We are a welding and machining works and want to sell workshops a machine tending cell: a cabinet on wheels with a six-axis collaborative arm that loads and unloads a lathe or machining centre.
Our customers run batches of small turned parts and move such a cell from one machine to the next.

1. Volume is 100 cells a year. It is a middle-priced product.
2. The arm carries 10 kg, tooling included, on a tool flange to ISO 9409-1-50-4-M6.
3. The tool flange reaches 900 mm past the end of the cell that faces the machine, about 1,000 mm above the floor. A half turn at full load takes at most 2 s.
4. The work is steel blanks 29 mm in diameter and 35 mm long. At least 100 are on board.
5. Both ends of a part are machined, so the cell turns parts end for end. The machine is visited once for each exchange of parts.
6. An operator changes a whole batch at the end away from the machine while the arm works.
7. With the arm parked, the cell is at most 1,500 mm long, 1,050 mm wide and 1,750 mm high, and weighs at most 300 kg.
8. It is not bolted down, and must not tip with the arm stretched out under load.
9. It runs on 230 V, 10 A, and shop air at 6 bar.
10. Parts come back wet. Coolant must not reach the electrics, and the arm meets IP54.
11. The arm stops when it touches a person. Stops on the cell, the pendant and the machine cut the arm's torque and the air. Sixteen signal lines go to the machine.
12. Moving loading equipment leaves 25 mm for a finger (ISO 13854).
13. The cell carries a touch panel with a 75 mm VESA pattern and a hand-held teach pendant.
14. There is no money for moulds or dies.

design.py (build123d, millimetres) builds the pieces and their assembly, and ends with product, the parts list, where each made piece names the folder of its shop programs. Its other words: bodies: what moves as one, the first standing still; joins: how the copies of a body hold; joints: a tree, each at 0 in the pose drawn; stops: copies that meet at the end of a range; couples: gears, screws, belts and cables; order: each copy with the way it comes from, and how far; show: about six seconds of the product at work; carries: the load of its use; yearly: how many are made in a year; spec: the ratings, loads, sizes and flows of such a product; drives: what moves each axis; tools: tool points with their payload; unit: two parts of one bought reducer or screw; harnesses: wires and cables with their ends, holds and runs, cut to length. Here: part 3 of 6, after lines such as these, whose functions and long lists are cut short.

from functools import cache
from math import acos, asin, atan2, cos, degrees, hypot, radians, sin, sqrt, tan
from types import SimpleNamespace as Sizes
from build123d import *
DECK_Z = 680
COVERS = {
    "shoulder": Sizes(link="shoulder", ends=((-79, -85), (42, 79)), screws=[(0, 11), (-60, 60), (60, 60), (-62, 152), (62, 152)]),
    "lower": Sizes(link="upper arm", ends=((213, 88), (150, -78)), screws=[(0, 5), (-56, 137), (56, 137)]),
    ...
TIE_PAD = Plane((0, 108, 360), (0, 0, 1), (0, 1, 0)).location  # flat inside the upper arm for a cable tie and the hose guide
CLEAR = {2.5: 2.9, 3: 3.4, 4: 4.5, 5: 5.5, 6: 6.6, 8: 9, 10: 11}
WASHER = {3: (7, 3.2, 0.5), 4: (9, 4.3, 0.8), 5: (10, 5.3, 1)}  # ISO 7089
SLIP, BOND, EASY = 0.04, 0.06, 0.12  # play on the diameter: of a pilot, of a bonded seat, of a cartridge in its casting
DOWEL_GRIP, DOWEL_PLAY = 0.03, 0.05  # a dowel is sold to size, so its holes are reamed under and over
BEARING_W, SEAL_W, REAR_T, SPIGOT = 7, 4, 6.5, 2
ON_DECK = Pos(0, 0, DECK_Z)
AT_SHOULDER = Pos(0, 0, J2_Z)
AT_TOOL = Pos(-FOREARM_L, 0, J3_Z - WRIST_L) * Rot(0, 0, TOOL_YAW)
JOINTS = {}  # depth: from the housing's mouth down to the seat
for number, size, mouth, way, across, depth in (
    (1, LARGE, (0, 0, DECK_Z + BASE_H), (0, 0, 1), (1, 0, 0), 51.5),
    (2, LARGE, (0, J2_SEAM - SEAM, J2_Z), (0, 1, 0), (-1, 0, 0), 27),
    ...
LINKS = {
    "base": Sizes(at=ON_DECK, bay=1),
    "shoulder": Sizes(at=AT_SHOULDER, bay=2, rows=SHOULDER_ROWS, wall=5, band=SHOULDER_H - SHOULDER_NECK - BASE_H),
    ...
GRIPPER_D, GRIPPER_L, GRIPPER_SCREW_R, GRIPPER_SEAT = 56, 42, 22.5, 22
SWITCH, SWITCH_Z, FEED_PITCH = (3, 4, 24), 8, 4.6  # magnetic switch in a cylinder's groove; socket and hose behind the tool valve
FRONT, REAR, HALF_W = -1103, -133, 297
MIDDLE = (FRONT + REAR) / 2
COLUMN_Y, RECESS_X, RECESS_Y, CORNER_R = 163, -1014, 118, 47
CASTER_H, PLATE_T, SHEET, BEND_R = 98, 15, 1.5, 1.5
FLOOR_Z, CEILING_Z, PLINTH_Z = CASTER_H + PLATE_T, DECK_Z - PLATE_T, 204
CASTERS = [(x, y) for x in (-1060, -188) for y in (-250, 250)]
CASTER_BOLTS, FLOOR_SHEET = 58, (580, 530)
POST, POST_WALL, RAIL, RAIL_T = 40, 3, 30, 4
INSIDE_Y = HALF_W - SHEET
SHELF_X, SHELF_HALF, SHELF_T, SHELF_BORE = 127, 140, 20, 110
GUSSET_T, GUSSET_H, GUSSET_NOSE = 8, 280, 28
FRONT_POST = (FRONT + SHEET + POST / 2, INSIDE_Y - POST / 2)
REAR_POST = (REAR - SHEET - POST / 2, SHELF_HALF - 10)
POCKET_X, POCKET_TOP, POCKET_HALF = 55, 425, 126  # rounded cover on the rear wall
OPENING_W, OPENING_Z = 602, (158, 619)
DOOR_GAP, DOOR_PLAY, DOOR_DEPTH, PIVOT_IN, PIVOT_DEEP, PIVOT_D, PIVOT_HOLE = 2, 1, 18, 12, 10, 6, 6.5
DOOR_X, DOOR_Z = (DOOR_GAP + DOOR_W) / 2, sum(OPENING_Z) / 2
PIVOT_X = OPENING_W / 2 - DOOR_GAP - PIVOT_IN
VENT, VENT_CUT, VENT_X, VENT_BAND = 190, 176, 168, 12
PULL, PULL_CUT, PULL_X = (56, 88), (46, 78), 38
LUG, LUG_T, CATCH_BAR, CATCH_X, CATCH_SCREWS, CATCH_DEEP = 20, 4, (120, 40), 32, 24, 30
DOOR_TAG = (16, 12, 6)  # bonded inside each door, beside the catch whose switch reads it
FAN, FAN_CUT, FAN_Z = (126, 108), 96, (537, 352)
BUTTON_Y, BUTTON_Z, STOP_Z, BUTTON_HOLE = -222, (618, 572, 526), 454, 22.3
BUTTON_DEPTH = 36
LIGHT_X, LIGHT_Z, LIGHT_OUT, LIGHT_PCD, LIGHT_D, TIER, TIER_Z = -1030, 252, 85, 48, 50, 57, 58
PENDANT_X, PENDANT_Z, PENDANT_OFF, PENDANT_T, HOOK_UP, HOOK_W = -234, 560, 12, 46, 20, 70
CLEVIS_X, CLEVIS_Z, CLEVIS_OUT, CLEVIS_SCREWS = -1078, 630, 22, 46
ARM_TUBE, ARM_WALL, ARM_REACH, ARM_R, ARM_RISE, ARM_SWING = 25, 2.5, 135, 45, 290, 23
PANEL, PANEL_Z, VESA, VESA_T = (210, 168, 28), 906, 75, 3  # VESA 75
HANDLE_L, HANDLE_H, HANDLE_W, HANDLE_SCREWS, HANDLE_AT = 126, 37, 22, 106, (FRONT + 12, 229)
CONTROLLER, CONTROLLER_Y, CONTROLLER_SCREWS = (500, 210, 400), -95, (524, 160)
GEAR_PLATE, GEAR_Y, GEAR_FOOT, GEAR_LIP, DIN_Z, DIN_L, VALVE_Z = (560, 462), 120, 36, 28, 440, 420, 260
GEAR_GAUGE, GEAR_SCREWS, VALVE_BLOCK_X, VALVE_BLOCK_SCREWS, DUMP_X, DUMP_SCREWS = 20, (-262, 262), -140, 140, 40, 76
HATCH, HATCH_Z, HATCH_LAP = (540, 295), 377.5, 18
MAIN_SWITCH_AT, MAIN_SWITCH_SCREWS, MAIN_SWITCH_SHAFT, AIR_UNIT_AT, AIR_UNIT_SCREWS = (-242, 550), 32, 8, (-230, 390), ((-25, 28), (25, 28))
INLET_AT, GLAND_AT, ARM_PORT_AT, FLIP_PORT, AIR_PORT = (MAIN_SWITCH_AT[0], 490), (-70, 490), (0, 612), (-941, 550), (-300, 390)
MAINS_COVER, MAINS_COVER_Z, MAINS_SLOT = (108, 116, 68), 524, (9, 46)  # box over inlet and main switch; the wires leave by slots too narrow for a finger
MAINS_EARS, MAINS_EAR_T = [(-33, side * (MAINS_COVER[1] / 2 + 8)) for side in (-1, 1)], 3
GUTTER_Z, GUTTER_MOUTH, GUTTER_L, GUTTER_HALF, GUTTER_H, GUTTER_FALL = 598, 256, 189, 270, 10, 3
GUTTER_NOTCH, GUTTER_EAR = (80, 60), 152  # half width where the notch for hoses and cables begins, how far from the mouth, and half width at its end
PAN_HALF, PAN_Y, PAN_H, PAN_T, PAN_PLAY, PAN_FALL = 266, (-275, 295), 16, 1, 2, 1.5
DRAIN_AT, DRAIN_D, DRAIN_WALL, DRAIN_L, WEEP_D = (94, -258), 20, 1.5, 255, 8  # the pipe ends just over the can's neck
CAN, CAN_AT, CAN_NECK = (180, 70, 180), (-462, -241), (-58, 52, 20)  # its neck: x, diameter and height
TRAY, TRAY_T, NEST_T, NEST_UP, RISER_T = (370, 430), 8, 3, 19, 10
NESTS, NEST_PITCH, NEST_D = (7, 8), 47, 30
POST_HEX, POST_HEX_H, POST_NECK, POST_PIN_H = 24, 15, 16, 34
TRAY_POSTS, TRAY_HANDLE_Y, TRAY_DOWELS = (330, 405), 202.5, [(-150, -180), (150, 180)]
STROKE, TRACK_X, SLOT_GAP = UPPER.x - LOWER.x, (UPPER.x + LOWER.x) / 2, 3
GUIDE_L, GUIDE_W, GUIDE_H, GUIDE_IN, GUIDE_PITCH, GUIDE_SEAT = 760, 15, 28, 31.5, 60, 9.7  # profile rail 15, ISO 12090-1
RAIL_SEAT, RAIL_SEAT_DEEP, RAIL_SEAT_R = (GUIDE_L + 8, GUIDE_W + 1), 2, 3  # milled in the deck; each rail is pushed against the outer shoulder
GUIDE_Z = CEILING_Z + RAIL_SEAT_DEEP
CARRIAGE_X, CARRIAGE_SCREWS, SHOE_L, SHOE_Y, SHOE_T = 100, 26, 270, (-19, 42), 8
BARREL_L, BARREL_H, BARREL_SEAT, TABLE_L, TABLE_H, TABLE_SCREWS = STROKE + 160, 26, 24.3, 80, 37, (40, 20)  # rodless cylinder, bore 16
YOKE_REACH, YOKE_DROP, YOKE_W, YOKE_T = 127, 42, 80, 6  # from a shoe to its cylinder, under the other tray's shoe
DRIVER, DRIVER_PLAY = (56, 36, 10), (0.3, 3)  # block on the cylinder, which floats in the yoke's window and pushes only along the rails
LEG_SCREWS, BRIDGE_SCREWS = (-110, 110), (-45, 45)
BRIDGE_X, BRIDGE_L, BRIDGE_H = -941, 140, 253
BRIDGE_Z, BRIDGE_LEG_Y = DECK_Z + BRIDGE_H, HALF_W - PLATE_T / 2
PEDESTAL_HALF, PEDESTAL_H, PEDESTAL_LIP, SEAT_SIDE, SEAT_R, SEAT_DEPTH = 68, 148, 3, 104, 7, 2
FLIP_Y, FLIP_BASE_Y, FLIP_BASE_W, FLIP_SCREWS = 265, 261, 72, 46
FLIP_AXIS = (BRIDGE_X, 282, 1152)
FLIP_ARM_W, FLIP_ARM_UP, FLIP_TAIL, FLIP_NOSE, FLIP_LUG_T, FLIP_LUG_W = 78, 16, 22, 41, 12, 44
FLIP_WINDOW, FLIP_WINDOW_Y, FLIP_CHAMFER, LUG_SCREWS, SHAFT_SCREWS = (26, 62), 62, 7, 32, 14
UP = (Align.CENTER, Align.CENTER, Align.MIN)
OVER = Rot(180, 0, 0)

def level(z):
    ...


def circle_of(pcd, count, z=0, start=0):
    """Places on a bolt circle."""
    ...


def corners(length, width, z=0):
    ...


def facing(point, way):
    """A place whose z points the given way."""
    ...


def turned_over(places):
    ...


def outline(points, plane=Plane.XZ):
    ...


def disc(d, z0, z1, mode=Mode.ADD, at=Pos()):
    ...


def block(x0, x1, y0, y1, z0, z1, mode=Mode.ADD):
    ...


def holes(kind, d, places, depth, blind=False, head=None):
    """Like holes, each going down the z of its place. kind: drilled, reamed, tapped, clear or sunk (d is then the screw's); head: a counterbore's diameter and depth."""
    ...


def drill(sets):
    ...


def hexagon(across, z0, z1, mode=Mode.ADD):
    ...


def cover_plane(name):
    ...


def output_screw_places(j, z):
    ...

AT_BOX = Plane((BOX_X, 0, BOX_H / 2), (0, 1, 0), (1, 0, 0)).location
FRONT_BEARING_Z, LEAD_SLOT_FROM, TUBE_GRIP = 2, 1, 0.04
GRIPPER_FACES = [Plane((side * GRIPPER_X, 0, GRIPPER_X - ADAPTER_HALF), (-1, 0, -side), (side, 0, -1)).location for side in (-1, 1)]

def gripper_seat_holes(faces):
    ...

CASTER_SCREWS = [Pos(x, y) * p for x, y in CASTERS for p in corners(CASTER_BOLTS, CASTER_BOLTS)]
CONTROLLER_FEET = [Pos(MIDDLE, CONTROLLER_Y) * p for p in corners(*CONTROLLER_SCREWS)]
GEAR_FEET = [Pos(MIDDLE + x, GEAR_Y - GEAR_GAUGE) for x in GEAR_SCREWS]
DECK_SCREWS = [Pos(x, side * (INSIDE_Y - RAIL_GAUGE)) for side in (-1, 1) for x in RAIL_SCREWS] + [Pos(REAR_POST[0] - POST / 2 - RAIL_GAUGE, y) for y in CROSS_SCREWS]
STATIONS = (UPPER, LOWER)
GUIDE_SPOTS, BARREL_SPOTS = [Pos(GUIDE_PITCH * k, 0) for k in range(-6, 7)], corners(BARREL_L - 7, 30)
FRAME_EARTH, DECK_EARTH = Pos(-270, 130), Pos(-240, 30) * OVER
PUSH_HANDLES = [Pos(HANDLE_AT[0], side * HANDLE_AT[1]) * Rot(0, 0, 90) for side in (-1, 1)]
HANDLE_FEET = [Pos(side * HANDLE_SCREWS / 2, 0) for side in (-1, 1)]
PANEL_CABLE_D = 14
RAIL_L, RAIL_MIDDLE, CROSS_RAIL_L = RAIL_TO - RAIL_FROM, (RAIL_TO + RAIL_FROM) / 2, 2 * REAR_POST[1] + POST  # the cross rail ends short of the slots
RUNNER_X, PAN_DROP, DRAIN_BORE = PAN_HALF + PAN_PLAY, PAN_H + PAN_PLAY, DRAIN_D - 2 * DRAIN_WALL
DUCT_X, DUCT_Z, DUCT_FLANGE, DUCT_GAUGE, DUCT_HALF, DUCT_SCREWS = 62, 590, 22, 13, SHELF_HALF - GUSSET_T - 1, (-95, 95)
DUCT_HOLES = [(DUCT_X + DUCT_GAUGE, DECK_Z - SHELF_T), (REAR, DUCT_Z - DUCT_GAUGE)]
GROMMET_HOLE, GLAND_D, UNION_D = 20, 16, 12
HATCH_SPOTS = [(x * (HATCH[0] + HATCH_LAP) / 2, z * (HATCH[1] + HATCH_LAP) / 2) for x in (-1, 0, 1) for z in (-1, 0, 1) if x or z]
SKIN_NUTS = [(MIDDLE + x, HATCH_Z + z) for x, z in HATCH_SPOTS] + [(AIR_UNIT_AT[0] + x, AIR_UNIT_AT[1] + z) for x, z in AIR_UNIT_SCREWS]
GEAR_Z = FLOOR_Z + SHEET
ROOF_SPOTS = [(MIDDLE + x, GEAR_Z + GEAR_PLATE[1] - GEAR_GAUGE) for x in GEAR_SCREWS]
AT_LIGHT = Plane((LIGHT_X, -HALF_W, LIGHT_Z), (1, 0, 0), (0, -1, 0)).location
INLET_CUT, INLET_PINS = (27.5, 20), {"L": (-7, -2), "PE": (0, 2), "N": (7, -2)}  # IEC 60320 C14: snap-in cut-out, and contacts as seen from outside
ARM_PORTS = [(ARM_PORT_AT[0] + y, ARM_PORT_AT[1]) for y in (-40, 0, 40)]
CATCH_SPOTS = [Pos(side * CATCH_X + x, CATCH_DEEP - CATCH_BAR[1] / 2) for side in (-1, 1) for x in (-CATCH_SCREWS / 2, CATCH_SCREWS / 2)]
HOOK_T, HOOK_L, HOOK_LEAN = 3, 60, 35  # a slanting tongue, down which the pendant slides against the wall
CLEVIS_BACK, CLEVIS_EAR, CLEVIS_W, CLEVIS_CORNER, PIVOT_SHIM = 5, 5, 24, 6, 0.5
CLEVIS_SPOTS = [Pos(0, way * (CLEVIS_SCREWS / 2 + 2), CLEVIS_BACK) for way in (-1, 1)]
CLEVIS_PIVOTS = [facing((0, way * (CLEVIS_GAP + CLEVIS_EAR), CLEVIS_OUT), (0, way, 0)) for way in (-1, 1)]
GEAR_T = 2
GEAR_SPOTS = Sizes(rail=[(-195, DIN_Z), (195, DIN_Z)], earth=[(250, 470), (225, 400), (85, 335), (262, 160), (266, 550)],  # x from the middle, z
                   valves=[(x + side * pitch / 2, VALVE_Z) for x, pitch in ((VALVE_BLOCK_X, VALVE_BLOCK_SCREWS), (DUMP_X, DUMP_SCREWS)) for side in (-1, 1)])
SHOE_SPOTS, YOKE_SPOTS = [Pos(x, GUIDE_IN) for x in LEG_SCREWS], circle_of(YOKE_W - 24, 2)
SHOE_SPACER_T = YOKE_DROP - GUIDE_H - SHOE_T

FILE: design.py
def make_yoke(spacer=False):
    """The yoke, or the spacer between it and the shoe."""
    with BuildPart() as yoke:
        with BuildSketch():
            with Locations((0, 18)):
                RectangleRounded(YOKE_W, 36 if spacer else YOKE_REACH + 48, 4, align=(Align.CENTER, Align.MAX))
            with Locations(*YOKE_SPOTS):
                Circle(3.25, mode=Mode.SUBTRACT)
            with Locations((0, -YOKE_REACH)):
                RectangleRounded(DRIVER[0] + DRIVER_PLAY[0], DRIVER[1] + DRIVER_PLAY[1], 2, mode=Mode.SUBTRACT)
        extrude(amount=SHOE_SPACER_T if spacer else YOKE_T)
    return yoke.part


def driver_holes():
    return [holes("clear", 4, corners(*TABLE_SCREWS, DRIVER[2]), DRIVER[2])]


def make_driver():
    with BuildPart() as driver:
        with BuildSketch():
            RectangleRounded(*DRIVER[:2], 4)
        extrude(amount=DRIVER[2])
        drill(driver_holes())
    return driver.part


def guide_section(play=0):
    half = [(GUIDE_W / 2 + play - waist, z) for waist, z in ((0, 0), (0, 6.8), (2, 8.7), (2, 10.2), (0, 12), (0, GUIDE_W + play))]
    return outline(half + [(-y, z) for y, z in half[::-1]], Plane.YZ)


def make_guide_rail():
    with BuildPart() as rail:
        extrude(guide_section(), amount=GUIDE_L / 2, both=True)
        drill([holes("clear", 4, [p * level(GUIDE_W) for p in GUIDE_SPOTS], GUIDE_W, head=(7.5, GUIDE_W - GUIDE_SEAT))])
    return rail.part


def carriage_holes():
    return [holes("tapped", 4, corners(CARRIAGE_SCREWS, CARRIAGE_SCREWS, GUIDE_H), 5)]


def make_carriage():
    with BuildPart() as carriage:
        block(-19.7, 19.7, -17, 17, 4.3, GUIDE_H)
        block(-30.7, 30.7, -16.5, 16.5, 4.3, GUIDE_H - 1.2)
        extrude(guide_section(0.05), amount=40, both=True, mode=Mode.SUBTRACT)
        drill(carriage_holes())
    return carriage.part


def saddle(x0, x1, play=0):
    block(x0, x1, -16, 16, BARREL_H - 3, TABLE_H)
    block(x0, x1, -14 - play, 14 + play, 0, BARREL_H + play, Mode.SUBTRACT)


def make_tray_cylinder():
    with BuildPart() as barrel:
        for side in (-1, 1):
            saddle(*sorted(side * (BARREL_L / 2 - back) for back in (34, 20)))
            disc(8, (STROKE + TABLE_L) / 2, BARREL_L / 2 - 2, at=facing((0, 0, TABLE_H - 4.6), (side, 0, 0)))
        Box(BARREL_L, 28, BARREL_H, align=UP)
        with GridLocations(BARREL_L - 20, 0, 2, 1):
            Box(20, 37, BARREL_SEAT + 3.5, align=UP)
        drill([holes("clear", 3, [p * level(BARREL_SEAT + 3.5) for p in BARREL_SPOTS], BARREL_SEAT + 3.5, head=(6, 3.5))])
    return barrel.part


def table_holes():
    return [holes("tapped", 4, corners(*TABLE_SCREWS, TABLE_H), 8)]


def make_cylinder_table():
    with BuildPart() as table:
        saddle(-TABLE_L / 2, TABLE_L / 2, 0.05)
        drill(table_holes())
    return table.part


def riser_screw_places(station):
    return [Pos(x, side * station.leg_y, RISER_T) for side in (-1, 1) for x in LEG_SCREWS]


def riser_holes(station):
    return [holes("sunk", 6, riser_screw_places(station), RISER_T), holes("reamed", 8 - DOWEL_GRIP, [Pos(x, y, RISER_T) for x, y in TRAY_DOWELS], RISER_T)]


def make_riser_top(station):
    with BuildPart() as top:
        with BuildSketch():
            Rectangle(TRAY[0], 2 * station.half)
            RectangleRounded(TRAY[0] - 110, 2 * station.leg_y - 90, 20, mode=Mode.SUBTRACT)
        extrude(amount=RISER_T)
        drill(riser_holes(station))
    return top.part


TRAY_HANDLES = [Pos(0, side * TRAY_HANDLE_Y, TRAY_T) for side in (-1, 1)]


def tray_holes():
    return [holes("sunk", 6, turned_over(corners(*TRAY_POSTS)), TRAY_T), holes("drilled", 8.4, turned_over([Pos(x, y) for x, y in TRAY_DOWELS]), TRAY_T),
            holes("tapped", 6, turned_over([at * p * level(-TRAY_T) for at in TRAY_HANDLES for p in HANDLE_FEET]), TRAY_T)]


def make_tray_base():
    with BuildPart() as base:
        with BuildSketch():
            RectangleRounded(*TRAY, 3)
        extrude(amount=TRAY_T)
        drill(tray_holes())
    return base.part


def make_nest_plate():
    with BuildPart() as plate:
        with BuildSketch():
            RectangleRounded(*TRAY, 3)
            with GridLocations(0, TRAY[1], 1, 2):
                RectangleRounded(HANDLE_L + 24, 58, 6, mode=Mode.SUBTRACT)
            with GridLocations(NEST_PITCH, NEST_PITCH, *NESTS):
                Circle(NEST_D / 2, mode=Mode.SUBTRACT)
            with GridLocations(*TRAY_POSTS, 2, 2):
                Circle(CLEAR[6] / 2, mode=Mode.SUBTRACT)
        extrude(amount=NEST_T)
    return plate.part


POST_R = POST_HEX / 2 + 1.6  # turned just inside the hexagon's corners
SPACER_PROFILE = [(CLEAR[6] / 2, 0), (POST_R, 0, 1), (POST_R, POST_HEX_H, 1), (POST_NECK / 2, POST_HEX_H), (POST_NECK / 2, NEST_UP, 0.3), (CLEAR[6] / 2, NEST_UP)]
STACKING_PIN_PROFILE = [(0, 0), (POST_R, 0, 1), (POST_R, POST_HEX_H, 1), (POST_NECK / 2, POST_HEX_H), (POST_NECK / 2, POST_PIN_H, 1.5), (0, POST_PIN_H)]


def stacking_pin_holes():
    return [holes("tapped", 6, [OVER], 12, blind=True)]


def make_turned(profile, sets=()):
    with BuildPart() as piece:
        revolve(outline(profile))
        drill(sets)
    return piece.part


def make_tray_post(profile, sets=()):
    with BuildPart() as post:
        revolve(outline(profile))
        hexagon(POST_HEX, 0, POST_PIN_H, Mode.INTERSECT)
        drill(sets)
    return post.part


PEDESTAL_LEG_Y = PEDESTAL_HALF - PLATE_T / 2
PEDESTAL_LEDGE_Y = PEDESTAL_LEG_Y - PEDESTAL_LIP / 2
BRIDGE_TOP_SCREWS = [Pos(x, side * BRIDGE_LEG_Y, PLATE_T) for side in (-1, 1) for x in BRIDGE_SCREWS]
PEDESTAL_FEET = turned_over([Pos(x, side * PEDESTAL_LEG_Y) for side in (-1, 1) for x in BRIDGE_SCREWS])
PEDESTAL_TOP_SCREWS = [Pos(x, side * PEDESTAL_LEDGE_Y, PLATE_T) for side in (-1, 1) for x in (-60, 60)]
FLIP_BASE_SCREWS = corners(110, 30, PLATE_T)
FLIP_FEET = turned_over(corners(FLIP_SCREWS, FLIP_SCREWS))


def bridge_holes():
    return [holes("sunk", 6, BRIDGE_TOP_SCREWS + PEDESTAL_FEET, PLATE_T), holes("tapped", 6, [Pos(0, FLIP_BASE_Y) * p for p in FLIP_BASE_SCREWS], PLATE_T)]


def pedestal_side_holes():
    ledge = (PLATE_T - PEDESTAL_LIP) / 2
    return [holes("tapped", 6, [facing((x, -PEDESTAL_H / 2, PLATE_T / 2), (0, -1, 0)) for x in BRIDGE_SCREWS], 17, blind=True),
            holes("tapped", 4, [facing((x, PEDESTAL_H / 2 - PLATE_T, ledge), (0, 1, 0)) for x in (-60, 60)], 12, blind=True)]


def make_pedestal_side():
    with BuildPart() as side:
        Box(BRIDGE_L, PEDESTAL_H, PLATE_T, align=UP)
        block(-BRIDGE_L, BRIDGE_L, PEDESTAL_H / 2 - PLATE_T, PEDESTAL_H, 0, PLATE_T - PEDESTAL_LIP, Mode.SUBTRACT)
        drill(pedestal_side_holes())
    return side.part


def pedestal_top_holes():
    return [holes("sunk", 4, PEDESTAL_TOP_SCREWS, PLATE_T)]


def make_pedestal_top():
    with BuildPart() as top:
        Box(BRIDGE_L, 2 * (PEDESTAL_HALF - PEDESTAL_LIP) - 0.4, PLATE_T, align=UP)
        with BuildSketch(Plane.XY.offset(PLATE_T)):
            RectangleRounded(SEAT_SIDE, SEAT_SIDE, SEAT_R)
        extrude(amount=-SEAT_DEPTH, mode=Mode.SUBTRACT)
        drill(pedestal_top_holes())
    return top.part


def flip_base_holes():
    return [holes("sunk", 6, FLIP_BASE_SCREWS + [Pos(0, FLIP_Y - FLIP_BASE_Y) * p for p in FLIP_FEET], PLATE_T)]


FLIP_LUG_X = (FLIP_ARM_W - FLIP_LUG_T) / 2
FLIP_ARM_SCREWS = [Pos(0, FLIP_AXIS[1]) * p for p in corners(2 * FLIP_LUG_X, LUG_SCREWS, PLATE_T)]


def flip_arm_holes():
    return [holes("sunk", 4, FLIP_ARM_SCREWS, PLATE_T), *gripper_seat_holes([OVER])]


def make_flip_arm():
    with BuildPart() as arm:
        with BuildSketch() as plan:
            with Locations((0, (FLIP_AXIS[1] + FLIP_TAIL - FLIP_NOSE) / 2)):
                Rectangle(FLIP_ARM_W, FLIP_AXIS[1] + FLIP_TAIL + FLIP_NOSE)
            chamfer(plan.vertices().group_by(Axis.Y)[0], FLIP_CHAMFER)
            fillet(plan.vertices().group_by(Axis.Y)[-1], 3)
            with Locations((0, FLIP_WINDOW_Y)):
                RectangleRounded(*FLIP_WINDOW, 5, mode=Mode.SUBTRACT)
        extrude(amount=PLATE_T)
        drill(flip_arm_holes())
    return arm.part


SHAFT_SPOTS = circle_of(SHAFT_SCREWS, 2, FLIP_LUG_T)


def flip_lug_holes():
    return [holes("sunk", 5, SHAFT_SPOTS, FLIP_LUG_T), holes("tapped", 4, [facing((x, FLIP_ARM_UP, FLIP_LUG_T / 2), (0, 1, 0)) for x in (-LUG_SCREWS / 2, LUG_SCREWS / 2)], 11.5, blind=True)]


def make_flip_lug():
    with BuildPart() as lug:
        with BuildSketch():
            with Locations((0, FLIP_ARM_UP)):
                SlotOverall(2 * (FLIP_ARM_UP + FLIP_LUG_W / 2), FLIP_LUG_W, rotation=90)
                Rectangle(2 * FLIP_LUG_W, 2 * FLIP_LUG_W, align=(Align.CENTER, Align.MIN), mode=Mode.SUBTRACT)
        extrude(amount=FLIP_LUG_T)
        drill(flip_lug_holes())
    return lug.part


FLIP_BARREL_H, FLIP_HEAD_HALF = 77, FLIP_ARM_W / 2 - FLIP_LUG_T - 1
FLIP_PIVOT = (0, FLIP_AXIS[1] - FLIP_Y, FLIP_AXIS[2] - BRIDGE_Z - PLATE_T)


def flip_cylinder_holes():
    return [holes("tapped", 6, FLIP_FEET, 18)]


def make_flip_cylinder():
    with BuildPart() as barrel:
        with BuildSketch():
            RectangleRounded(68, 68, 6)
            with PolarLocations(34, 4):
                with GridLocations(0, 13, 1, 4):
                    Rectangle(5, 4.5, mode=Mode.SUBTRACT)
        extrude(amount=FLIP_BARREL_H)
        drill(flip_cylinder_holes())
    return barrel.part


def make_flip_head():
    _, y, z = FLIP_PIVOT
    with BuildPart() as head:
        side = [(-34, FLIP_BARREL_H), (36, FLIP_BARREL_H), (36, z - 70), (59, z - 70), (59, z - 40), (y - 24, z - 40), (y - 24, z - 14), (y, z - 14), (y, z + 14), (-34, z + 14)]
        extrude(outline(side, Plane.YZ), amount=FLIP_HEAD_HALF, both=True)
        disc(30, -FLIP_HEAD_HALF, FLIP_HEAD_HALF, at=facing(FLIP_PIVOT, (1, 0, 0)))
        disc(25.06, -50, 50, Mode.SUBTRACT, facing(FLIP_PIVOT, (1, 0, 0)))
        block(-9, 9, -35, y + 16, z - 4, z + 16, Mode.SUBTRACT)  # slot in which the gripper's hoses leave the shaft
        block(-9, 9, y, y + 16, z - 16, z + 16, Mode.SUBTRACT)
        bracket, damper, stop = z - 86, Pos(-16, -49), Pos(22, -49)  # the shock absorber and the stop screw, each locked by two nuts
        block(-36, 36, -62, -34, bracket - 6, bracket + 6)
        block(-36, -16, -62, -34, FLIP_BARREL_H + 1, FLIP_BARREL_H + 11)
        disc(20, z - 112, z - 8, at=damper)
        disc(9, z - 8, z + FLIP_ARM_UP, at=damper)
        disc(16, z + FLIP_ARM_UP - 9, z + FLIP_ARM_UP, at=damper)
        disc(8, z - 104, z - 60, at=stop)
        disc(16, z - 60, z - 46, at=stop)
        for at, flats in ((damper, 24), (stop, 13)):
            with BuildSketch(at * level(bracket)):
                RegularPolygon(flats / 2, 6, major_radius=False)
            extrude(amount=12, both=True)
    return head.part


def flip_shaft_holes():
    return [holes("tapped", 5, [turn * p for turn in (Pos(), OVER) for p in circle_of(SHAFT_SCREWS, 2, FLIP_HEAD_HALF + 1)], 13)]


def make_flip_shaft():
    with BuildPart() as shaft:
        Cylinder(12.5, 2 * FLIP_HEAD_HALF + 2)
        drill(flip_shaft_holes())
    return shaft.part


# ================================================================ Bought units of the cabinet
WHEEL_D, WHEEL_X, LEVELLING_X, HANDLE_SEAT = 60, 42, -10, 8.6


def make_caster():
    with BuildPart() as caster:
        revolve(outline([(0, 18), (40, 18, 3), (42, 74, 5), (28, 86), (28, CASTER_H - 6), (0, CASTER_H - 6)]))
        extrude(outline([(0, 20), (WHEEL_X + 10, 20, 6), (WHEEL_X + 12, 56), (34, 78), (0, 78)]), amount=23, both=True)
        with BuildSketch(Plane.XY.offset(CASTER_H)):
            RectangleRounded(73, 73, 8)
        extrude(amount=-6)
        axle = facing((WHEEL_X, 0, WHEEL_D / 2), (0, 1, 0))
        disc(WHEEL_D + 4, -16, 16, Mode.SUBTRACT, axle)
        disc(8, -17, 17, at=axle)
        block(-32, 12, -50, 50, 57, 68, Mode.SUBTRACT)  # window of the levelling wheel
        disc(12, 56, 69, at=Pos(LEVELLING_X, 0))
        drill([holes("clear", 6, corners(CASTER_BOLTS, CASTER_BOLTS, CASTER_H), 6), holes("drilled", 11, turned_over(corners(CASTER_BOLTS, CASTER_BOLTS)), CASTER_H - 6)])
    return caster.part


def make_levelling_wheel():
    with BuildPart() as wheel:
        with BuildSketch():
            Circle(21)
            with PolarLocations(21, 12):
                Circle(2.5, mode=Mode.SUBTRACT)
            Circle(6, mode=Mode.SUBTRACT)
        extrude(amount=9)
    return wheel.part


def make_handle():
    half = HANDLE_L / 2
    with BuildPart() as handle:
        extrude(outline([(-half, 0), (20 - half, 0), (22 - half, HANDLE_H - 9, 4), (half - 22, HANDLE_H - 9, 4), (half - 20, 0), (half, 0), (half - 2, HANDLE_H, 13), (2 - half, HANDLE_H, 13)]), amount=HANDLE_W / 2, both=True)
        fillet(handle.faces().filter_by(Axis.Y).edges().filter_by_position(Axis.Z, 1, HANDLE_H), 2.5)
        drill([holes("clear", 6, [p * level(HANDLE_H) for p in HANDLE_FEET], HANDLE_H, head=(11, HANDLE_H - HANDLE_SEAT))])
    return handle.part


def snap_collar(width, height, depth):
    """The collar with which a unit snaps into a cut-out; its face lies on z = 0."""
    x, y = width / 2 - 0.15, height / 2 - 0.15
    block(-x, x, -y, y, -depth, 0)
    for side in (-1, 1):
        extrude(outline([(side * x, -SHEET - 0.05), (side * (x + 0.65), -SHEET - 0.05), (side * x, -SHEET - 4)]), amount=height / 6, both=True)
    block(1.5 - x, x - 1.5, 1.5 - y, y - 1.5, -depth, 0, Mode.SUBTRACT)


def make_grille(width, height, cut, slats, depth, band=0):
    """band: the plain strip along its lower edge."""
    pitch = (height - band - 8) / slats
    with BuildPart() as grille:
        Box(width, height, 6, align=UP)
        with Locations((0, band / 2, 1.5)):
            with GridLocations(0, pitch, 1, slats):
                Box(width - 6, pitch / 2, 6, align=UP, mode=Mode.SUBTRACT)
        Box(cut - 4, cut - 4, 2, align=UP, mode=Mode.SUBTRACT)
        snap_collar(cut, cut, depth)
    return grille.part


def make_fan():
    with BuildPart() as fan:
        Box(FAN_CUT - 3.3, FAN_CUT - 3.3, 25, align=UP)
        Hole(44)
        disc(34, 0, 22)
        with PolarLocations(30, 4, 45):
            Box(32, 4, 2, align=UP)
        with Locations(level(13)):
            with PolarLocations(28, 7):
                Box(26, 20, 1.2, rotation=(40, 0, 0))
    return fan.part


def make_door_pull():
    with BuildPart() as pull:
        Box(*PULL, 3, align=UP)
        chamfer(pull.edges().group_by(Axis.Z)[-1], 1.5)
        snap_collar(*PULL_CUT, 14)
        block(-22, 22, -38, 38, -14, -12.5)
        block(-12, 12, -29, 29, 0, 3, Mode.SUBTRACT)
        block(-12, -1, -27, 27, 0.5, 2.5)
    return pull.part


def make_button_body(collar):
    """For a 22 mm hole, IEC 60947-5-1."""
    with BuildPart() as body:
        disc(collar, 0, 3)
        disc(22, -14, 0)
        block(-8, 8, -7, 7, -BUTTON_DEPTH, -14)
    return body.part


def make_stop_knob(d):
    return make_turned([(0, 0), (d / 4, 0), (d / 4, 0.25 * d), (d / 2, 0.28 * d), (d / 2, 0.5 * d, 0.1 * d), (0, 0.54 * d)])

def make_top_tier():
    r = LIGHT_D / 2
    return make_turned([(0, 0), (r, 0, 0.5), (r, TIER, 0.5), (r - 2, TIER), (r - 2, TIER - 5), (5, TIER - 5), (5, TIER - 2, 1), (0, TIER - 2)])


def make_light_foot():
    with BuildPart() as foot:
        disc(66, 0, 7)
        disc(20, 0, LIGHT_OUT + 11)
        upright = facing((0, 0, LIGHT_OUT), (0, 1, 0))
        disc(24, -13, 16, at=upright)
        disc(18, 0, TIER_Z - 5, at=upright)
        disc(LIGHT_D - 8, TIER_Z - 5, TIER_Z, at=upright)
        drill([holes("clear", 4, circle_of(LIGHT_PCD, 4, 7), 7, head=(13, 2))])
    return foot.part


def panel_holes():
    return [holes("tapped", 4, turned_over(corners(VESA, VESA)), 8)]


def make_touch_panel():
    with BuildPart() as panel:
        Box(*PANEL, align=UP)
        chamfer(panel.edges().group_by(Axis.Z)[0], 8)
        with Locations(level(PANEL[2])):
            Box(PANEL[0] - 10, PANEL[1] - 12, 2, mode=Mode.SUBTRACT)
        drill(panel_holes())
    return panel.part


PENDANT_EDGE = [(-88, 99), (-12, 128), (66, 131), (80, 122), (86, 108), (107, 0), (90, -90), (80, -106), (62, -116), (0, -111), (-66, -116), (-82, -106), (-92, -88), (-107, 0), (-95, 86), (-93, 94)]
PENDANT_FACE = [(-80, 88), (0, 84), (78, 88), (92, 0), (78, -88), (72, -96), (62, -99), (0, -94), (-64, -99), (-73, -96), (-79, -88), (-93, 0)]
PENDANT_BROW = [(-76, 92), (-12, 117), (60, 120), (70, 112), (76, 92), (0, 88)]
PENDANT_KEYS = [(-74, y) for y in (45, 31, 17, 3, -17, -31, -45, -59)] + [(x, y) for x in (67, 78) for y in (45, 32, 19, 6, -7, -20, -39, -52)] + [(66, -88)]
PENDANT_SCREEN, PENDANT_STOP, PENDANT_GLAND = (118, 156), Pos(41, 101, PENDANT_T + 2), facing((-77, -106, 20), (-1, -1.6, 0)) * level(24)


def arched(points, z):
    """An outline of arcs through every three points."""
    with BuildSketch(Plane.XY.offset(z)) as sketch:
        with BuildLine():
            for k in range(0, len(points), 2):
                ThreePointArc(points[k], points[k + 1], points[(k + 2) % len(points)])
        make_face()
    return sketch.sketch


def make_pendant():
    with BuildPart() as shell:
        loft([arched([(x * size, y * size) for x, y in PENDANT_EDGE], z) for size, z in ((0.96, 0), (1, 10), (1, PENDANT_T - 8), (0.985, PENDANT_T - 2), (0.95, PENDANT_T))], ruled=True)
        extrude(arched(PENDANT_FACE, PENDANT_T - 2), amount=2, dir=(0, 0, 1), mode=Mode.SUBTRACT)
        extrude(arched(PENDANT_BROW, PENDANT_T - 1), amount=1, dir=(0, 0, 1), mode=Mode.SUBTRACT)
        disc(18, -34, 0, at=PENDANT_GLAND)
        disc(28, -3, 0, at=PENDANT_STOP)  # collar
        with Locations((3, 102, PENDANT_T - 1)):  # mode switch
            Cylinder(8.5, 6, align=UP)
            Box(15, 4, 12, rotation=(0, 0, 45), align=UP)
        with Locations(*[(x, y, PENDANT_T - 2) for x, y in PENDANT_KEYS]):
            Cone(4.7, 4, 3, align=UP)
        with Locations(Pos(0, HOOK_UP, -PENDANT_OFF) * Rot(HOOK_LEAN, 0, 0)):  # slot for the hook
            block(-HOOK_W / 2 - 1, HOOK_W / 2 + 1, 0, HOOK_L + 3, 0, HOOK_T + 1, Mode.SUBTRACT)
        for y in (-98, 92):  # feet against the wall
            block(-50, 40, y - 6, y + 6, -PENDANT_OFF, 0)
    return shell.part


def make_pendant_face():
    with BuildPart() as face:
        extrude(arched(PENDANT_FACE, 0), amount=2, dir=(0, 0, 1))
        with Locations((0, -11)):
            Box(*PENDANT_SCREEN, 10, mode=Mode.SUBTRACT)
        with Locations(*PENDANT_KEYS):
            Hole(5)
    return face.part


def controller_port(side, y, z):
    return Plane((side * CONTROLLER[0] / 2, y, z), (0, 1, 0), (side, 0, 0)).location


CONTROLLER_PORTS = {  # plug, place and size of the socket
    "arm": ("pluggable 5.08 8", controller_port(1, 5, 370), (42, 16, 8)), "machine": ("pluggable 3.81 16", controller_port(1, 68, 370), (63, 12, 6)),
    "mains": ("C13", controller_port(1, 60, 250), (26, 18, 17)), "pendant": ("M12 12", controller_port(1, -20, 320), (10, 10, 4)),
    "safety": ("pluggable 3.81 4", controller_port(1, 75, 190), (17, 12, 6)), "doors": ("pluggable 3.81 8", controller_port(-1, -60, 120), (32, 12, 6)),
    "stop": ("pluggable 3.81 4", controller_port(-1, -70, 350), (17, 12, 6)), "network": ("RJ45", controller_port(-1, 60, 350), (14, 13.5, 2))}
TERMINAL_OUT, NETWORK_X = 35, 65


def make_controller():
    length, width, height = CONTROLLER
    with BuildPart() as case:
        Box(length, width, height, align=UP)
        fillet(case.edges().filter_by(Axis.Y).group_by(Axis.Z)[-1], 6)
        Box(length + 46, width, GEAR_T, align=UP)
        with Locations((0, -width / 2, 270)):
            with Locations(*[(x, 0, z) for x in (-VENT_X, VENT_X) for z in range(-60, 61, 15)]):
                Box(120, 4, 6, mode=Mode.SUBTRACT)
        for _, place, size in CONTROLLER_PORTS.values():
            with Locations(place * OVER):
                Box(*size, align=UP, mode=Mode.SUBTRACT)
        with Locations(*[CONTROLLER_PORTS["mains"][1] * Pos(x, y, -17) for x, y in INLET_PINS.values()]):
            Box(2, 4, 15, align=UP)
        drill([holes("clear", 6, corners(*CONTROLLER_SCREWS, GEAR_T), GEAR_T)])
    return case.part


def make_din_rail():
    """Top-hat rail 35 x 7.5, EN 60715."""
    half = [(13.5, 0), (13.5, 6.5), (17.5, 6.5), (17.5, 7.5), (12.5, 7.5), (12.5, 1)]
    with BuildPart() as rail:
        extrude(outline(half + [(-y, z) for y, z in half[::-1]], Plane.YZ), amount=DIN_L / 2, both=True)
        drill([holes("clear", 4, [Pos(x, 0, 1) for x, _ in GEAR_SPOTS.rail], 1)])
    return rail.part


def make_rail_module(width, height, depth, network=False):
    with BuildPart() as module:
        block(-width / 2, width / 2, -height / 2, height / 2, 7.5, depth - 16)
        block(-width / 2, width / 2, -22.5, 22.5, 7.5, depth)
        for side in (-1, 1):
            extrude(outline([(side * y, z) for y, z in ((17.55, 7.5), (17.55, 6.45), (17, 6.45), (17.8, 3), (19, 3), (19, 7.5))], Plane.YZ), amount=width / 2 - 2, both=True)
            with Locations((0, side * (height / 2 - 8), depth - 16)):  # wells of the terminal screws
                with GridLocations(9, 0, width // 9 - 1, 1):
                    Cylinder(2.5, 8, mode=Mode.SUBTRACT)
        if network:
            block(NETWORK_X - 7, NETWORK_X + 7, -7, 7, depth - 2, depth, Mode.SUBTRACT)
    return module.part


def make_valve_block():
    with BuildPart() as valves:
        Box(156, 60, 7, align=UP)
        Box(124, 60, 24, align=UP)
        with GridLocations(20, 0, 5, 1):
            Box(18, 44, 58, align=UP)
        drill([holes("clear", 4, circle_of(VALVE_BLOCK_SCREWS, 2, 7), 7)])
    return valves.part


def make_dump_valve():
    with BuildPart() as valve:
        Box(DUMP_SCREWS + 14, 50, 7, align=UP)
        Box(60, 60, 55, align=UP)
        for side in (-1, 1):  # a coil for each channel
            block(side * 2, side * 28, 30, 52, 14, 50)
        disc(24, 30, 75, at=facing((0, 0, 30), (0, -1, 0)))  # silencer
        drill([holes("clear", 4, circle_of(DUMP_SCREWS, 2, 7), 7)])
    return valve.part


def make_air_unit():
    with BuildPart() as unit:
        block(-32, 32, -15, 36, 0, 7)
        Box(40, 40, 50, align=UP)
        upright = facing((0, 0, 30), (0, 1, 0))
        disc(34, -100, 0, at=upright)
        disc(28, 0, 62, at=upright)
        disc(36, 50, 64)
        block(-56, -20, -18, 18, 12, 48)  # shut-off valve, its lockable knob, and the nipple for the shop's air
        disc(30, 48, 62, at=Pos(-38, 0))
        disc(12, 56, 76, at=facing((0, 0, 30), (-1, 0, 0)))
        drill([holes("clear", 4, [Pos(x, y, 7) for x, y in AIR_UNIT_SCREWS], 7), holes("drilled", 7.2, [facing((-76, 0, 30), (-1, 0, 0))], 20)])
    return unit.part


def main_switch_holes():
    return [holes("tapped", 4, circle_of(MAIN_SWITCH_SCREWS, 2, -SHEET), 9)]


def make_main_switch():
    with BuildPart() as switch:
        block(-22, 22, -24, 24, -50, -SHEET)
        disc(MAIN_SWITCH_SHAFT, -SHEET, 4)
        drill(main_switch_holes())
    return switch.part


def make_switch_handle():
    with BuildPart() as handle:
        with BuildSketch():
            RectangleRounded(50, 50, 4)
        extrude(amount=4)
        disc(22, 4, 12)
        block(-5, 5, -22, 22, 8, 28)
        disc(7, -6, 6, Mode.SUBTRACT, facing((0, 15, 19), (1, 0, 0)))  # for a padlock
        disc(MAIN_SWITCH_SHAFT + 0.2, 0, 5, Mode.SUBTRACT)
        drill([holes("clear", 4, circle_of(MAIN_SWITCH_SCREWS, 2, 4), 4)])
    return handle.part


def make_mains_inlet():
    with BuildPart() as inlet:
        Box(32, 24, 2.5, align=UP)
        snap_collar(*INLET_CUT, 18)
        block(-13, 13, -9, 9, -18, -15)
        block(-12, 12, -8, 8, 0, 3, Mode.SUBTRACT)
        with Locations(*[(x, y, -15) for x, y in INLET_PINS.values()]):
            Box(2, 4, 13, align=UP)
    return inlet.part


def make_air_union():
    with BuildPart() as union:
        hexagon(14, 0, 9)
        disc(UNION_D, -20, 0)
        Hole(2.05)
    return union.part


def make_gland():
    with BuildPart() as gland:
        revolve(outline([(0, -8), (GLAND_D / 2, -8), (GLAND_D / 2, 0), (7.6, 0), (7.6, 5.5), (10.6, 5.5), (10.6, 19), (7.6, 25), (0, 25)]))
        hexagon(19, 0, 3.5)
        Hole(3.3)
    return gland.part


def make_grommet():
    r = GROMMET_HOLE / 2
    return make_turned([(6, -2), (r - 0.5, -2), (r + 1, 0), (r, 0), (r, SHEET), (r + 2, SHEET), (r + 2, SHEET + 2, 0.8), (6, SHEET + 2)])


def make_cable_bush():
    """Lines the touch panel's cable way through post, skin and clevis."""
    r, tip = (PANEL_CABLE_D - BOND) / 2, -POST - SHEET - CLEVIS_BACK
    return make_turned([(r - 1, tip), (r, tip, 0.4), (r, 0), (r + 2, 0), (r + 2, 1.5), (r - 1, 1.5, 0.8)])


def make_lock_washer():
    with BuildPart() as washer:
        with BuildSketch():
            Circle(4)
            Circle(2.15, mode=Mode.SUBTRACT)
            with PolarLocations(4, 11):
                Rectangle(1.4, 0.4, mode=Mode.SUBTRACT)
        extrude(amount=0.8)
    return washer.part


GUIDE_UP = 9


def make_hose_guide():
    """An eye in which the hose is free to twist."""
    with BuildPart() as guide:
        Box(19, 19, 1.2, align=UP)
        eye = facing((0, 0, GUIDE_UP), (1, 0, 0))
        disc(17, -7, 7, at=eye)
        disc(11, -8, 8, Mode.SUBTRACT, eye)
    return guide.part


def make_tie_mount():
    with BuildPart() as mount:
        Box(19, 19, 1.2, align=UP)
        Box(8, 8, 4.5, align=UP)
        block(-2.5, 2.5, -5, 5, 1.2, 3.2, Mode.SUBTRACT)
    return mount.part


# ================================================================ Where the copies lie
def numbers_of(j):
    return [number for number, joint in JOINTS.items() if joint.j is j]


def in_joints(j, places=(Pos(),)):
    """The same places in every cartridge of a size."""
    return [JOINTS[number].at * p for number in numbers_of(j) for p in places]


def within(frames, places):
    return [frame * p for frame in (frames if isinstance(frames, list) else [frames]) for p in places]


def toward_doors(x, y, z):
    return Plane((x, y, z), (1, 0, 0), (0, -1, 0)).location


def toward_hatch(x, y, z):
    return Plane((x, y, z), (-1, 0, 0), (0, 1, 0)).location


def toward_rear(x, y, z):
    return Plane((x, y, z), (0, 1, 0), (1, 0, 0)).location


def toward_front(x, y, z):
    return Plane((x, y, z), (0, -1, 0), (-1, 0, 0)).location


def cover_place(name):
    return LINKS[COVERS[name].link].at * cover_plane(name).location


WASHERED = (2, 3, 5)  # joints whose output screws bear on a casting, and so on hardened washers
BRACKETED = (2, 3, 4, 5)  # joints with a tie bracket: for the hose at J2 and J4, for the bus at J3 and J5


def output_seats(j, washers=False):
    """Where a size's output screws, or their washers, lie."""
    return [JOINTS[n].at * p for n in numbers_of(j) if n in WASHERED or not washers
            for p in output_screw_places(j, j.out_z + j.plate + WASHER[j.m][2] * (n in WASHERED and not washers))]


def bearing_places(j):
    return [level(FRONT_BEARING_Z), level(j.carrier_z + SPIGOT - BEARING_W)]


HALF_TURN = Rot(0, 0, 180)
UNDER_DECK = level(CEILING_Z)
DRAINAGE = Pos(TRACK_X, 0, GUTTER_Z) * Rot(PAN_FALL, 0, 0)
GUTTERS = [DRAINAGE * turn * Pos(GUTTER_MOUTH, 0) * Rot(0, -GUTTER_FALL, 0) * toward_rear(0, 0, 0) for turn in (HALF_TURN, Pos())]
PAN = DRAINAGE * level(-PAN_DROP)
DRAIN, AT_CAN = PAN * Pos(*DRAIN_AT), Pos(*CAN_AT, GEAR_Z)
SHOES = [Pos(s.x, side * (s.leg_y - GUIDE_IN), GUIDE_Z - GUIDE_H - SHOE_T) * Rot(0, 0, 90 - 90 * side) for s in STATIONS for side in (-1, 1)]
YOKES = [shoe * level(-SHOE_SPACER_T - YOKE_T) for shoe in (SHOES[0], SHOES[3])]
TABLES = within(YOKES, [Pos(0, -YOKE_REACH, YOKE_T + YOKE_DROP - RAIL_SEAT_DEEP) * OVER])
RISERS = [Pos(s.x, 0, DECK_Z + s.leg_h) for s in STATIONS]
TRAYS = [at * level(RISER_T) for at in RISERS]
BRIDGE = Pos(BRIDGE_X, 0, BRIDGE_Z - PLATE_T)
PEDESTAL_TOP = BRIDGE * level(PEDESTAL_H)
FLIP_BASE = Pos(BRIDGE_X, FLIP_BASE_Y, BRIDGE_Z)
FLIP_UNIT = Pos(BRIDGE_X, FLIP_Y, BRIDGE_Z + PLATE_T)
FLIP_ARM = Pos(BRIDGE_X, 0, FLIP_AXIS[2] + FLIP_ARM_UP)
FLIP_LUGS = [way(*FLIP_AXIS) * level(FLIP_HEAD_HALF + 1) for way in (toward_front, toward_rear)]
GRIPPERS = within(AT_TOOL, GRIPPER_FACES) + [FLIP_ARM * HALF_TURN * OVER]
JAWS = within(GRIPPERS, [Rot(0, 0, angle) for angle in (0, 120, 240)])
JAW_SWITCHES = [at * Rot(0, 0, angle) * Pos((GRIPPER_D - SWITCH[0]) / 2, 0, SWITCH_Z) for at, angle in zip(GRIPPERS, (280, 280, 100))]
SWING_SWITCHES = [FLIP_UNIT * Pos(x, 33, z) * Rot(0, 0, 90) for x, z in ((-19.5, SWITCH_Z), (19.5, FLIP_BARREL_H - SWITCH_Z - SWITCH[2]))]
DOORS = [Plane((MIDDLE + side * DOOR_X, -HALF_W, DOOR_Z), (side, 0, 0), (0, 1, 0)).location for side in (-1, 1)]
PIVOTS = [Pos(MIDDLE + side * PIVOT_X, PIVOT_DEEP - HALF_W) for side in (-1, 1)]
ON_SILL = Pos(MIDDLE, -INSIDE_Y, OPENING_Z[0]) * Rot(0, 180, 0)
CATCH_BAR_AT = ON_SILL * Pos(0, CATCH_BAR[1] / 2)
HANDLES = within(ON_DECK, PUSH_HANDLES) + within(TRAYS, TRAY_HANDLES)
CLEVIS = toward_doors(CLEVIS_X, -HALF_W, CLEVIS_Z)
PANEL_ARM = Pos(CLEVIS_X, -HALF_W - CLEVIS_OUT, CLEVIS_Z) * Rot(0, 0, ARM_SWING - 90)
PANEL_PLATE = PANEL_ARM * toward_doors(ARM_REACH, -ARM_TUBE / 2, PANEL_Z - CLEVIS_Z)
PENDANT = toward_doors(PENDANT_X, -HALF_W - PENDANT_OFF, PENDANT_Z)
BUTTONS = [toward_front(FRONT, BUTTON_Y, z) for z in (*BUTTON_Z, STOP_Z)]
BOX_PLATE = ON_DECK * AT_BOX
BREAKER, SUPPLY = Sizes(x=172, size=(36, 85, 75)), Sizes(x=112, size=(55, 110, 105))
RELAY, PLC = Sizes(x=48, size=(45, 100, 115)), Sizes(x=-80, size=(190, 100, 80))


def on_plate(x, z, out=0):
    """A place on the electrical plate."""
    return toward_hatch(MIDDLE + x, GEAR_Y + out, z)


def on_far_skin(x, z, out=0):
    return toward_hatch(x, HALF_W + out, z)


AT_CONTROLLER, VALVE_BLOCK, DUMP_VALVE = Pos(MIDDLE, CONTROLLER_Y, GEAR_Z), on_plate(VALVE_BLOCK_X, VALVE_Z), on_plate(DUMP_X, VALVE_Z)
AIR_UNIT, MAIN_SWITCH, INLET, GLAND = on_far_skin(*AIR_UNIT_AT), on_far_skin(*MAIN_SWITCH_AT), on_far_skin(*INLET_AT), toward_rear(REAR, *GLAND_AT)
AT_MAINS_COVER = toward_doors(MAIN_SWITCH_AT[0], INSIDE_Y, MAINS_COVER_Z)
EARTH_STUDS = [on_plate(*spot) for spot in GEAR_SPOTS.earth] + [level(FLOOR_Z) * FRAME_EARTH, UNDER_DECK * DECK_EARTH]
HOSE_GUIDE = AT_SHOULDER * TIE_PAD * Pos(0, -10)
TIES = {  # what each tie mount sticks on, and where
    **{name: ("Recess panel-1", toward_rear(RECESS_X + SHEET, y, z) * Rot(0, 0, angle))
       for name, y, z, angle in (("middle", 70, 445, 180), ("front", -85, 445, 180), ("upper tray", -85, 560, 90), ("lower tray", 85, 560, 90))},
    **{name: ("Electrical plate-1", on_plate(x, z) * Rot(0, 0, angle))
       for name, x, z, angle in (("back", -255, 535, 0), ("mains", 235, 525, 0), ("controller", 262, 350, 180), ("safety", 255, 305, 0), ("arm air", 255, 215, 180))},
    **{name: ("Overhang-1", Pos(-70, y, DECK_Z - SHELF_T) * OVER) for name, (y, _) in zip(("supply", "air", "signals"), ARM_PORTS)},
    **{name: ("Bridge leg-2", Plane((BRIDGE_X, HALF_W, z), (0, 0, 1), (0, 1, 0)).location) for name, z in (("leg foot", DECK_Z + 40), ("leg head", BRIDGE_Z - 75))},
    "upper arm": ("Upper arm-1", AT_SHOULDER * TIE_PAD * Pos(0, 10)),
    "doors": ("Floor-1", Pos(-760, -225, GEAR_Z) * HALF_TURN), "flip": ("Flip arm-1", FLIP_ARM * Pos(0, 170) * Rot(0, 0, -90) * OVER)}

PLACES = {
    "Bottom plate": [level(CASTER_H)],
    "Post": [Pos(x, y, FLOOR_Z) for x, y in (FRONT_POST, REAR_POST, (REAR_POST[0], -REAR_POST[1]))],
    "Panel post": [Pos(FRONT_POST[0], -FRONT_POST[1], FLOOR_Z)],
    "Side rail": [Pos(RAIL_MIDDLE, -INSIDE_Y, CEILING_Z) * HALF_TURN * OVER, Pos(RAIL_MIDDLE, INSIDE_Y, CEILING_Z) * OVER],
    "Cross rail": [Plane((REAR_POST[0] - POST / 2, 0, CEILING_Z), (0, -1, 0), (0, 0, -1)).location],
    "Gutter": GUTTERS,
    "Gutter end": within(GUTTERS, [Pos(side * (GUTTER_HALF + GUTTER_EAR) / 2, GUTTER_H / 2, GUTTER_L) for side in (-1, 1)]),
    "Pan runner": [DRAINAGE * turn * toward_doors(0, 0, 0) for turn in (HALF_TURN, Pos())],
    "Drip pan": [PAN * toward_rear(0, 0, 0)],
    "Pan side": [PAN * toward_rear(x, sum(PAN_Y) / 2, PAN_H / 2) for x in (-PAN_HALF, PAN_HALF - PAN_T)],
    "Drain pipe": [DRAIN * OVER],
    "Strainer": [DRAIN * level(PAN_T)],
    "Coolant can": [AT_CAN],
    "Gusset": [toward_doors(REAR - SHEET, y, DECK_Z - SHELF_T) for y in (SHELF_HALF, GUSSET_T - SHELF_HALF)],
    "Overhang": [level(DECK_Z - SHELF_T)],
    "Near plinth": [Pos()],
    "Far plinth": [Pos()],
    "Recess plinth": [toward_rear(RECESS_X, 0, 0)],
    "Near skin": [Pos()],
    "Far skin": [Pos()],
    "Recess panel": [toward_rear(RECESS_X, 0, 0)],
    "Rear panel": [toward_rear(REAR - SHEET, 0, 0)],
    "Rear cover": [toward_doors(REAR, POCKET_HALF, 0)],
    "Rear cheek": [toward_doors(REAR, y, 0) for y in (POCKET_HALF + SHEET, -POCKET_HALF)],
    "Cable cover": [toward_doors(0, 0, 0)],
    "Cable cover nut": [toward_front(REAR - SHEET, y, DUCT_Z - DUCT_GAUGE) for y in DUCT_SCREWS],
    "Cable cover screw": [facing((x, y, z), way) * level(SHEET) for (x, z), way in zip(DUCT_HOLES, ((0, 0, -1), (1, 0, 0))) for y in DUCT_SCREWS],
    "Pivot lug": within(PIVOTS, [Pos(0, SHEET + LUG / 2 - PIVOT_DEEP, z) for z in (OPENING_Z[0] - LUG_T, OPENING_Z[1] + DOOR_PLAY)]),
    "Catch bar": [CATCH_BAR_AT],
    "Pendant hook": [toward_rear(PENDANT_X - HOOK_W / 2, -HALF_W, PENDANT_Z + HOOK_UP)],
    "Deck": [level(CEILING_Z)],
    "Deck screw": turned_over(within(level(CEILING_Z - RAIL_T), DECK_SCREWS)),
    "Caster": [Pos(x, y) for x, y in CASTERS],
    "Caster wheel": [facing((x + WHEEL_X, y - 15, WHEEL_D / 2), (0, 1, 0)) for x, y in CASTERS],
    "Levelling wheel": [Pos(x + LEVELLING_X, y, 58) for x, y in CASTERS],
    "Caster screw": turned_over(within(level(CASTER_H - 6), CASTER_SCREWS)),
    "Floor": [level(FLOOR_Z)],
    "Controller": [AT_CONTROLLER],
    "Floor screw": within(level(GEAR_Z + GEAR_T), CONTROLLER_FEET + GEAR_FEET),
    "Electrical plate": [toward_rear(MIDDLE - GEAR_PLATE[0] / 2, GEAR_Y, GEAR_Z)],
    "Plate nut": [on_plate(x, z, -GEAR_T) * OVER for spots in vars(GEAR_SPOTS).values() for x, z in spots] + [on_far_skin(x, z, -SHEET - GEAR_T) * OVER for x, z in ROOF_SPOTS],
    "Roof screw": [on_far_skin(x, z) for x, z in ROOF_SPOTS],
    "DIN rail": [on_plate(0, DIN_Z)],
    "Rail screw": [on_plate(x, z, 1) for x, z in GEAR_SPOTS.rail],
    "Breaker": [on_plate(BREAKER.x, DIN_Z)],
    "Power supply": [on_plate(SUPPLY.x, DIN_Z)],
    "Safety relay": [on_plate(RELAY.x, DIN_Z)],
    "PLC": [on_plate(PLC.x, DIN_Z)],
    "Valve block": [VALVE_BLOCK],
    "Dump valve": [DUMP_VALVE],
    "Air unit": [AIR_UNIT],
    "Unit screw": [on_plate(x, z, 7) for x, z in GEAR_SPOTS.valves] + [AIR_UNIT * Pos(x, y, 7) for x, y in AIR_UNIT_SCREWS],
    "Earth lock washer": EARTH_STUDS,
    "Earth screw": within(EARTH_STUDS, [level(0.8)]),
    "Mains inlet": [INLET],
    "Main switch": [MAIN_SWITCH],
    "Switch handle": [MAIN_SWITCH],
    "Switch screw": within(MAIN_SWITCH, circle_of(MAIN_SWITCH_SCREWS, 2, 4)),
    "Mains cover": [AT_MAINS_COVER],
    "Mains cover screw": [AT_MAINS_COVER * Pos(x, y, -SHEET) * OVER for x, y in MAINS_EARS],
    "Mains cover nut": [AT_MAINS_COVER * Pos(x, y, MAINS_EAR_T) for x, y in MAINS_EARS],
    "Skin nut": [on_far_skin(x, z, -SHEET) * OVER for x, z in SKIN_NUTS],
    "Hatch": [on_far_skin(MIDDLE, HATCH_Z)],
    "Hatch screw": [on_far_skin(MIDDLE + x, HATCH_Z + z, SHEET) for x, z in HATCH_SPOTS],
    "Pendant gland": [GLAND],
    "Gland nut": [GLAND * level(-SHEET) * OVER],
    "Air union": [toward_rear(REAR, *ARM_PORT_AT)],
    "Union nut": [toward_front(REAR - SHEET, *ARM_PORT_AT)],
    "Grommet": [toward_front(REAR, *p) for p in ARM_PORTS[::2]] + [toward_doors(x, HALF_W, z) for x, z in (FLIP_PORT, AIR_PORT)],
    "Cable bush": [facing((CLEVIS_X, POST - INSIDE_Y, CLEVIS_Z), (0, 1, 0))],
    "Fan grille": [toward_front(RECESS_X, 0, z) for z in FAN_Z],
    "Fan": [toward_front(RECESS_X + 29, 0, z) for z in FAN_Z],
    "Button body": BUTTONS[:3],
    "Red button": [BUTTONS[0] * level(3)],
    "Green button": [BUTTONS[1] * level(3)],
    "Blue button": [BUTTONS[2] * level(3)],
    "Stop body": BUTTONS[3:],
    "Stop knob": [BUTTONS[3] * level(3)],
    "Button nut": within(BUTTONS, [level(-SHEET) * OVER]),
    "Light foot": [AT_LIGHT],
    "Red tier": [Pos(LIGHT_X, -HALF_W - LIGHT_OUT, LIGHT_Z + TIER_Z)],
    "Yellow tier": [Pos(LIGHT_X, -HALF_W - LIGHT_OUT, LIGHT_Z + TIER_Z + TIER)],
    "Green tier": [Pos(LIGHT_X, -HALF_W - LIGHT_OUT, LIGHT_Z + TIER_Z + 2 * TIER)],
    "Light screw": within(AT_LIGHT, circle_of(LIGHT_PCD, 4, 5)),
    "Light nut": turned_over(within(AT_LIGHT, circle_of(LIGHT_PCD, 4, -SHEET))),
    "Tie mount": [at for _, at in TIES.values()],
    "Hose guide": [HOSE_GUIDE],
    "Door": DOORS,
    "Door vent": [toward_doors(MIDDLE + side * VENT_X, -HALF_W, DOOR_Z) * turn for side, turn in ((-1, HALF_TURN), (1, Pos()))],
    "Door pull": [toward_doors(MIDDLE + side * PULL_X, -HALF_W, DOOR_Z) * turn for side, turn in ((-1, HALF_TURN), (1, Pos()))],
    "Door washer": within(PIVOTS, [level(OPENING_Z[0]), level(OPENING_Z[1] - DOOR_GAP)]),
    "Door pin": within(PIVOTS, [level(OPENING_Z[0] - LUG_T), level(OPENING_Z[1] + DOOR_PLAY + LUG_T) * OVER]),
    "Door catch": within(ON_SILL, [Pos(x, 0) for x in (CATCH_X, -CATCH_X)]),
    "Door tag": [toward_hatch(MIDDLE + side * (CATCH_X + DOOR_TAG[0] + 2), -INSIDE_Y, OPENING_Z[0] + DOOR_TAG[1]) for side in (-1, 1)],
    "Catch screw": turned_over(within(CATCH_BAR_AT * level(-6), CATCH_SPOTS)),
    "Clevis": [CLEVIS],
    "Clevis screw": within(CLEVIS, CLEVIS_SPOTS),
    "Pivot screw": within(CLEVIS, CLEVIS_PIVOTS),
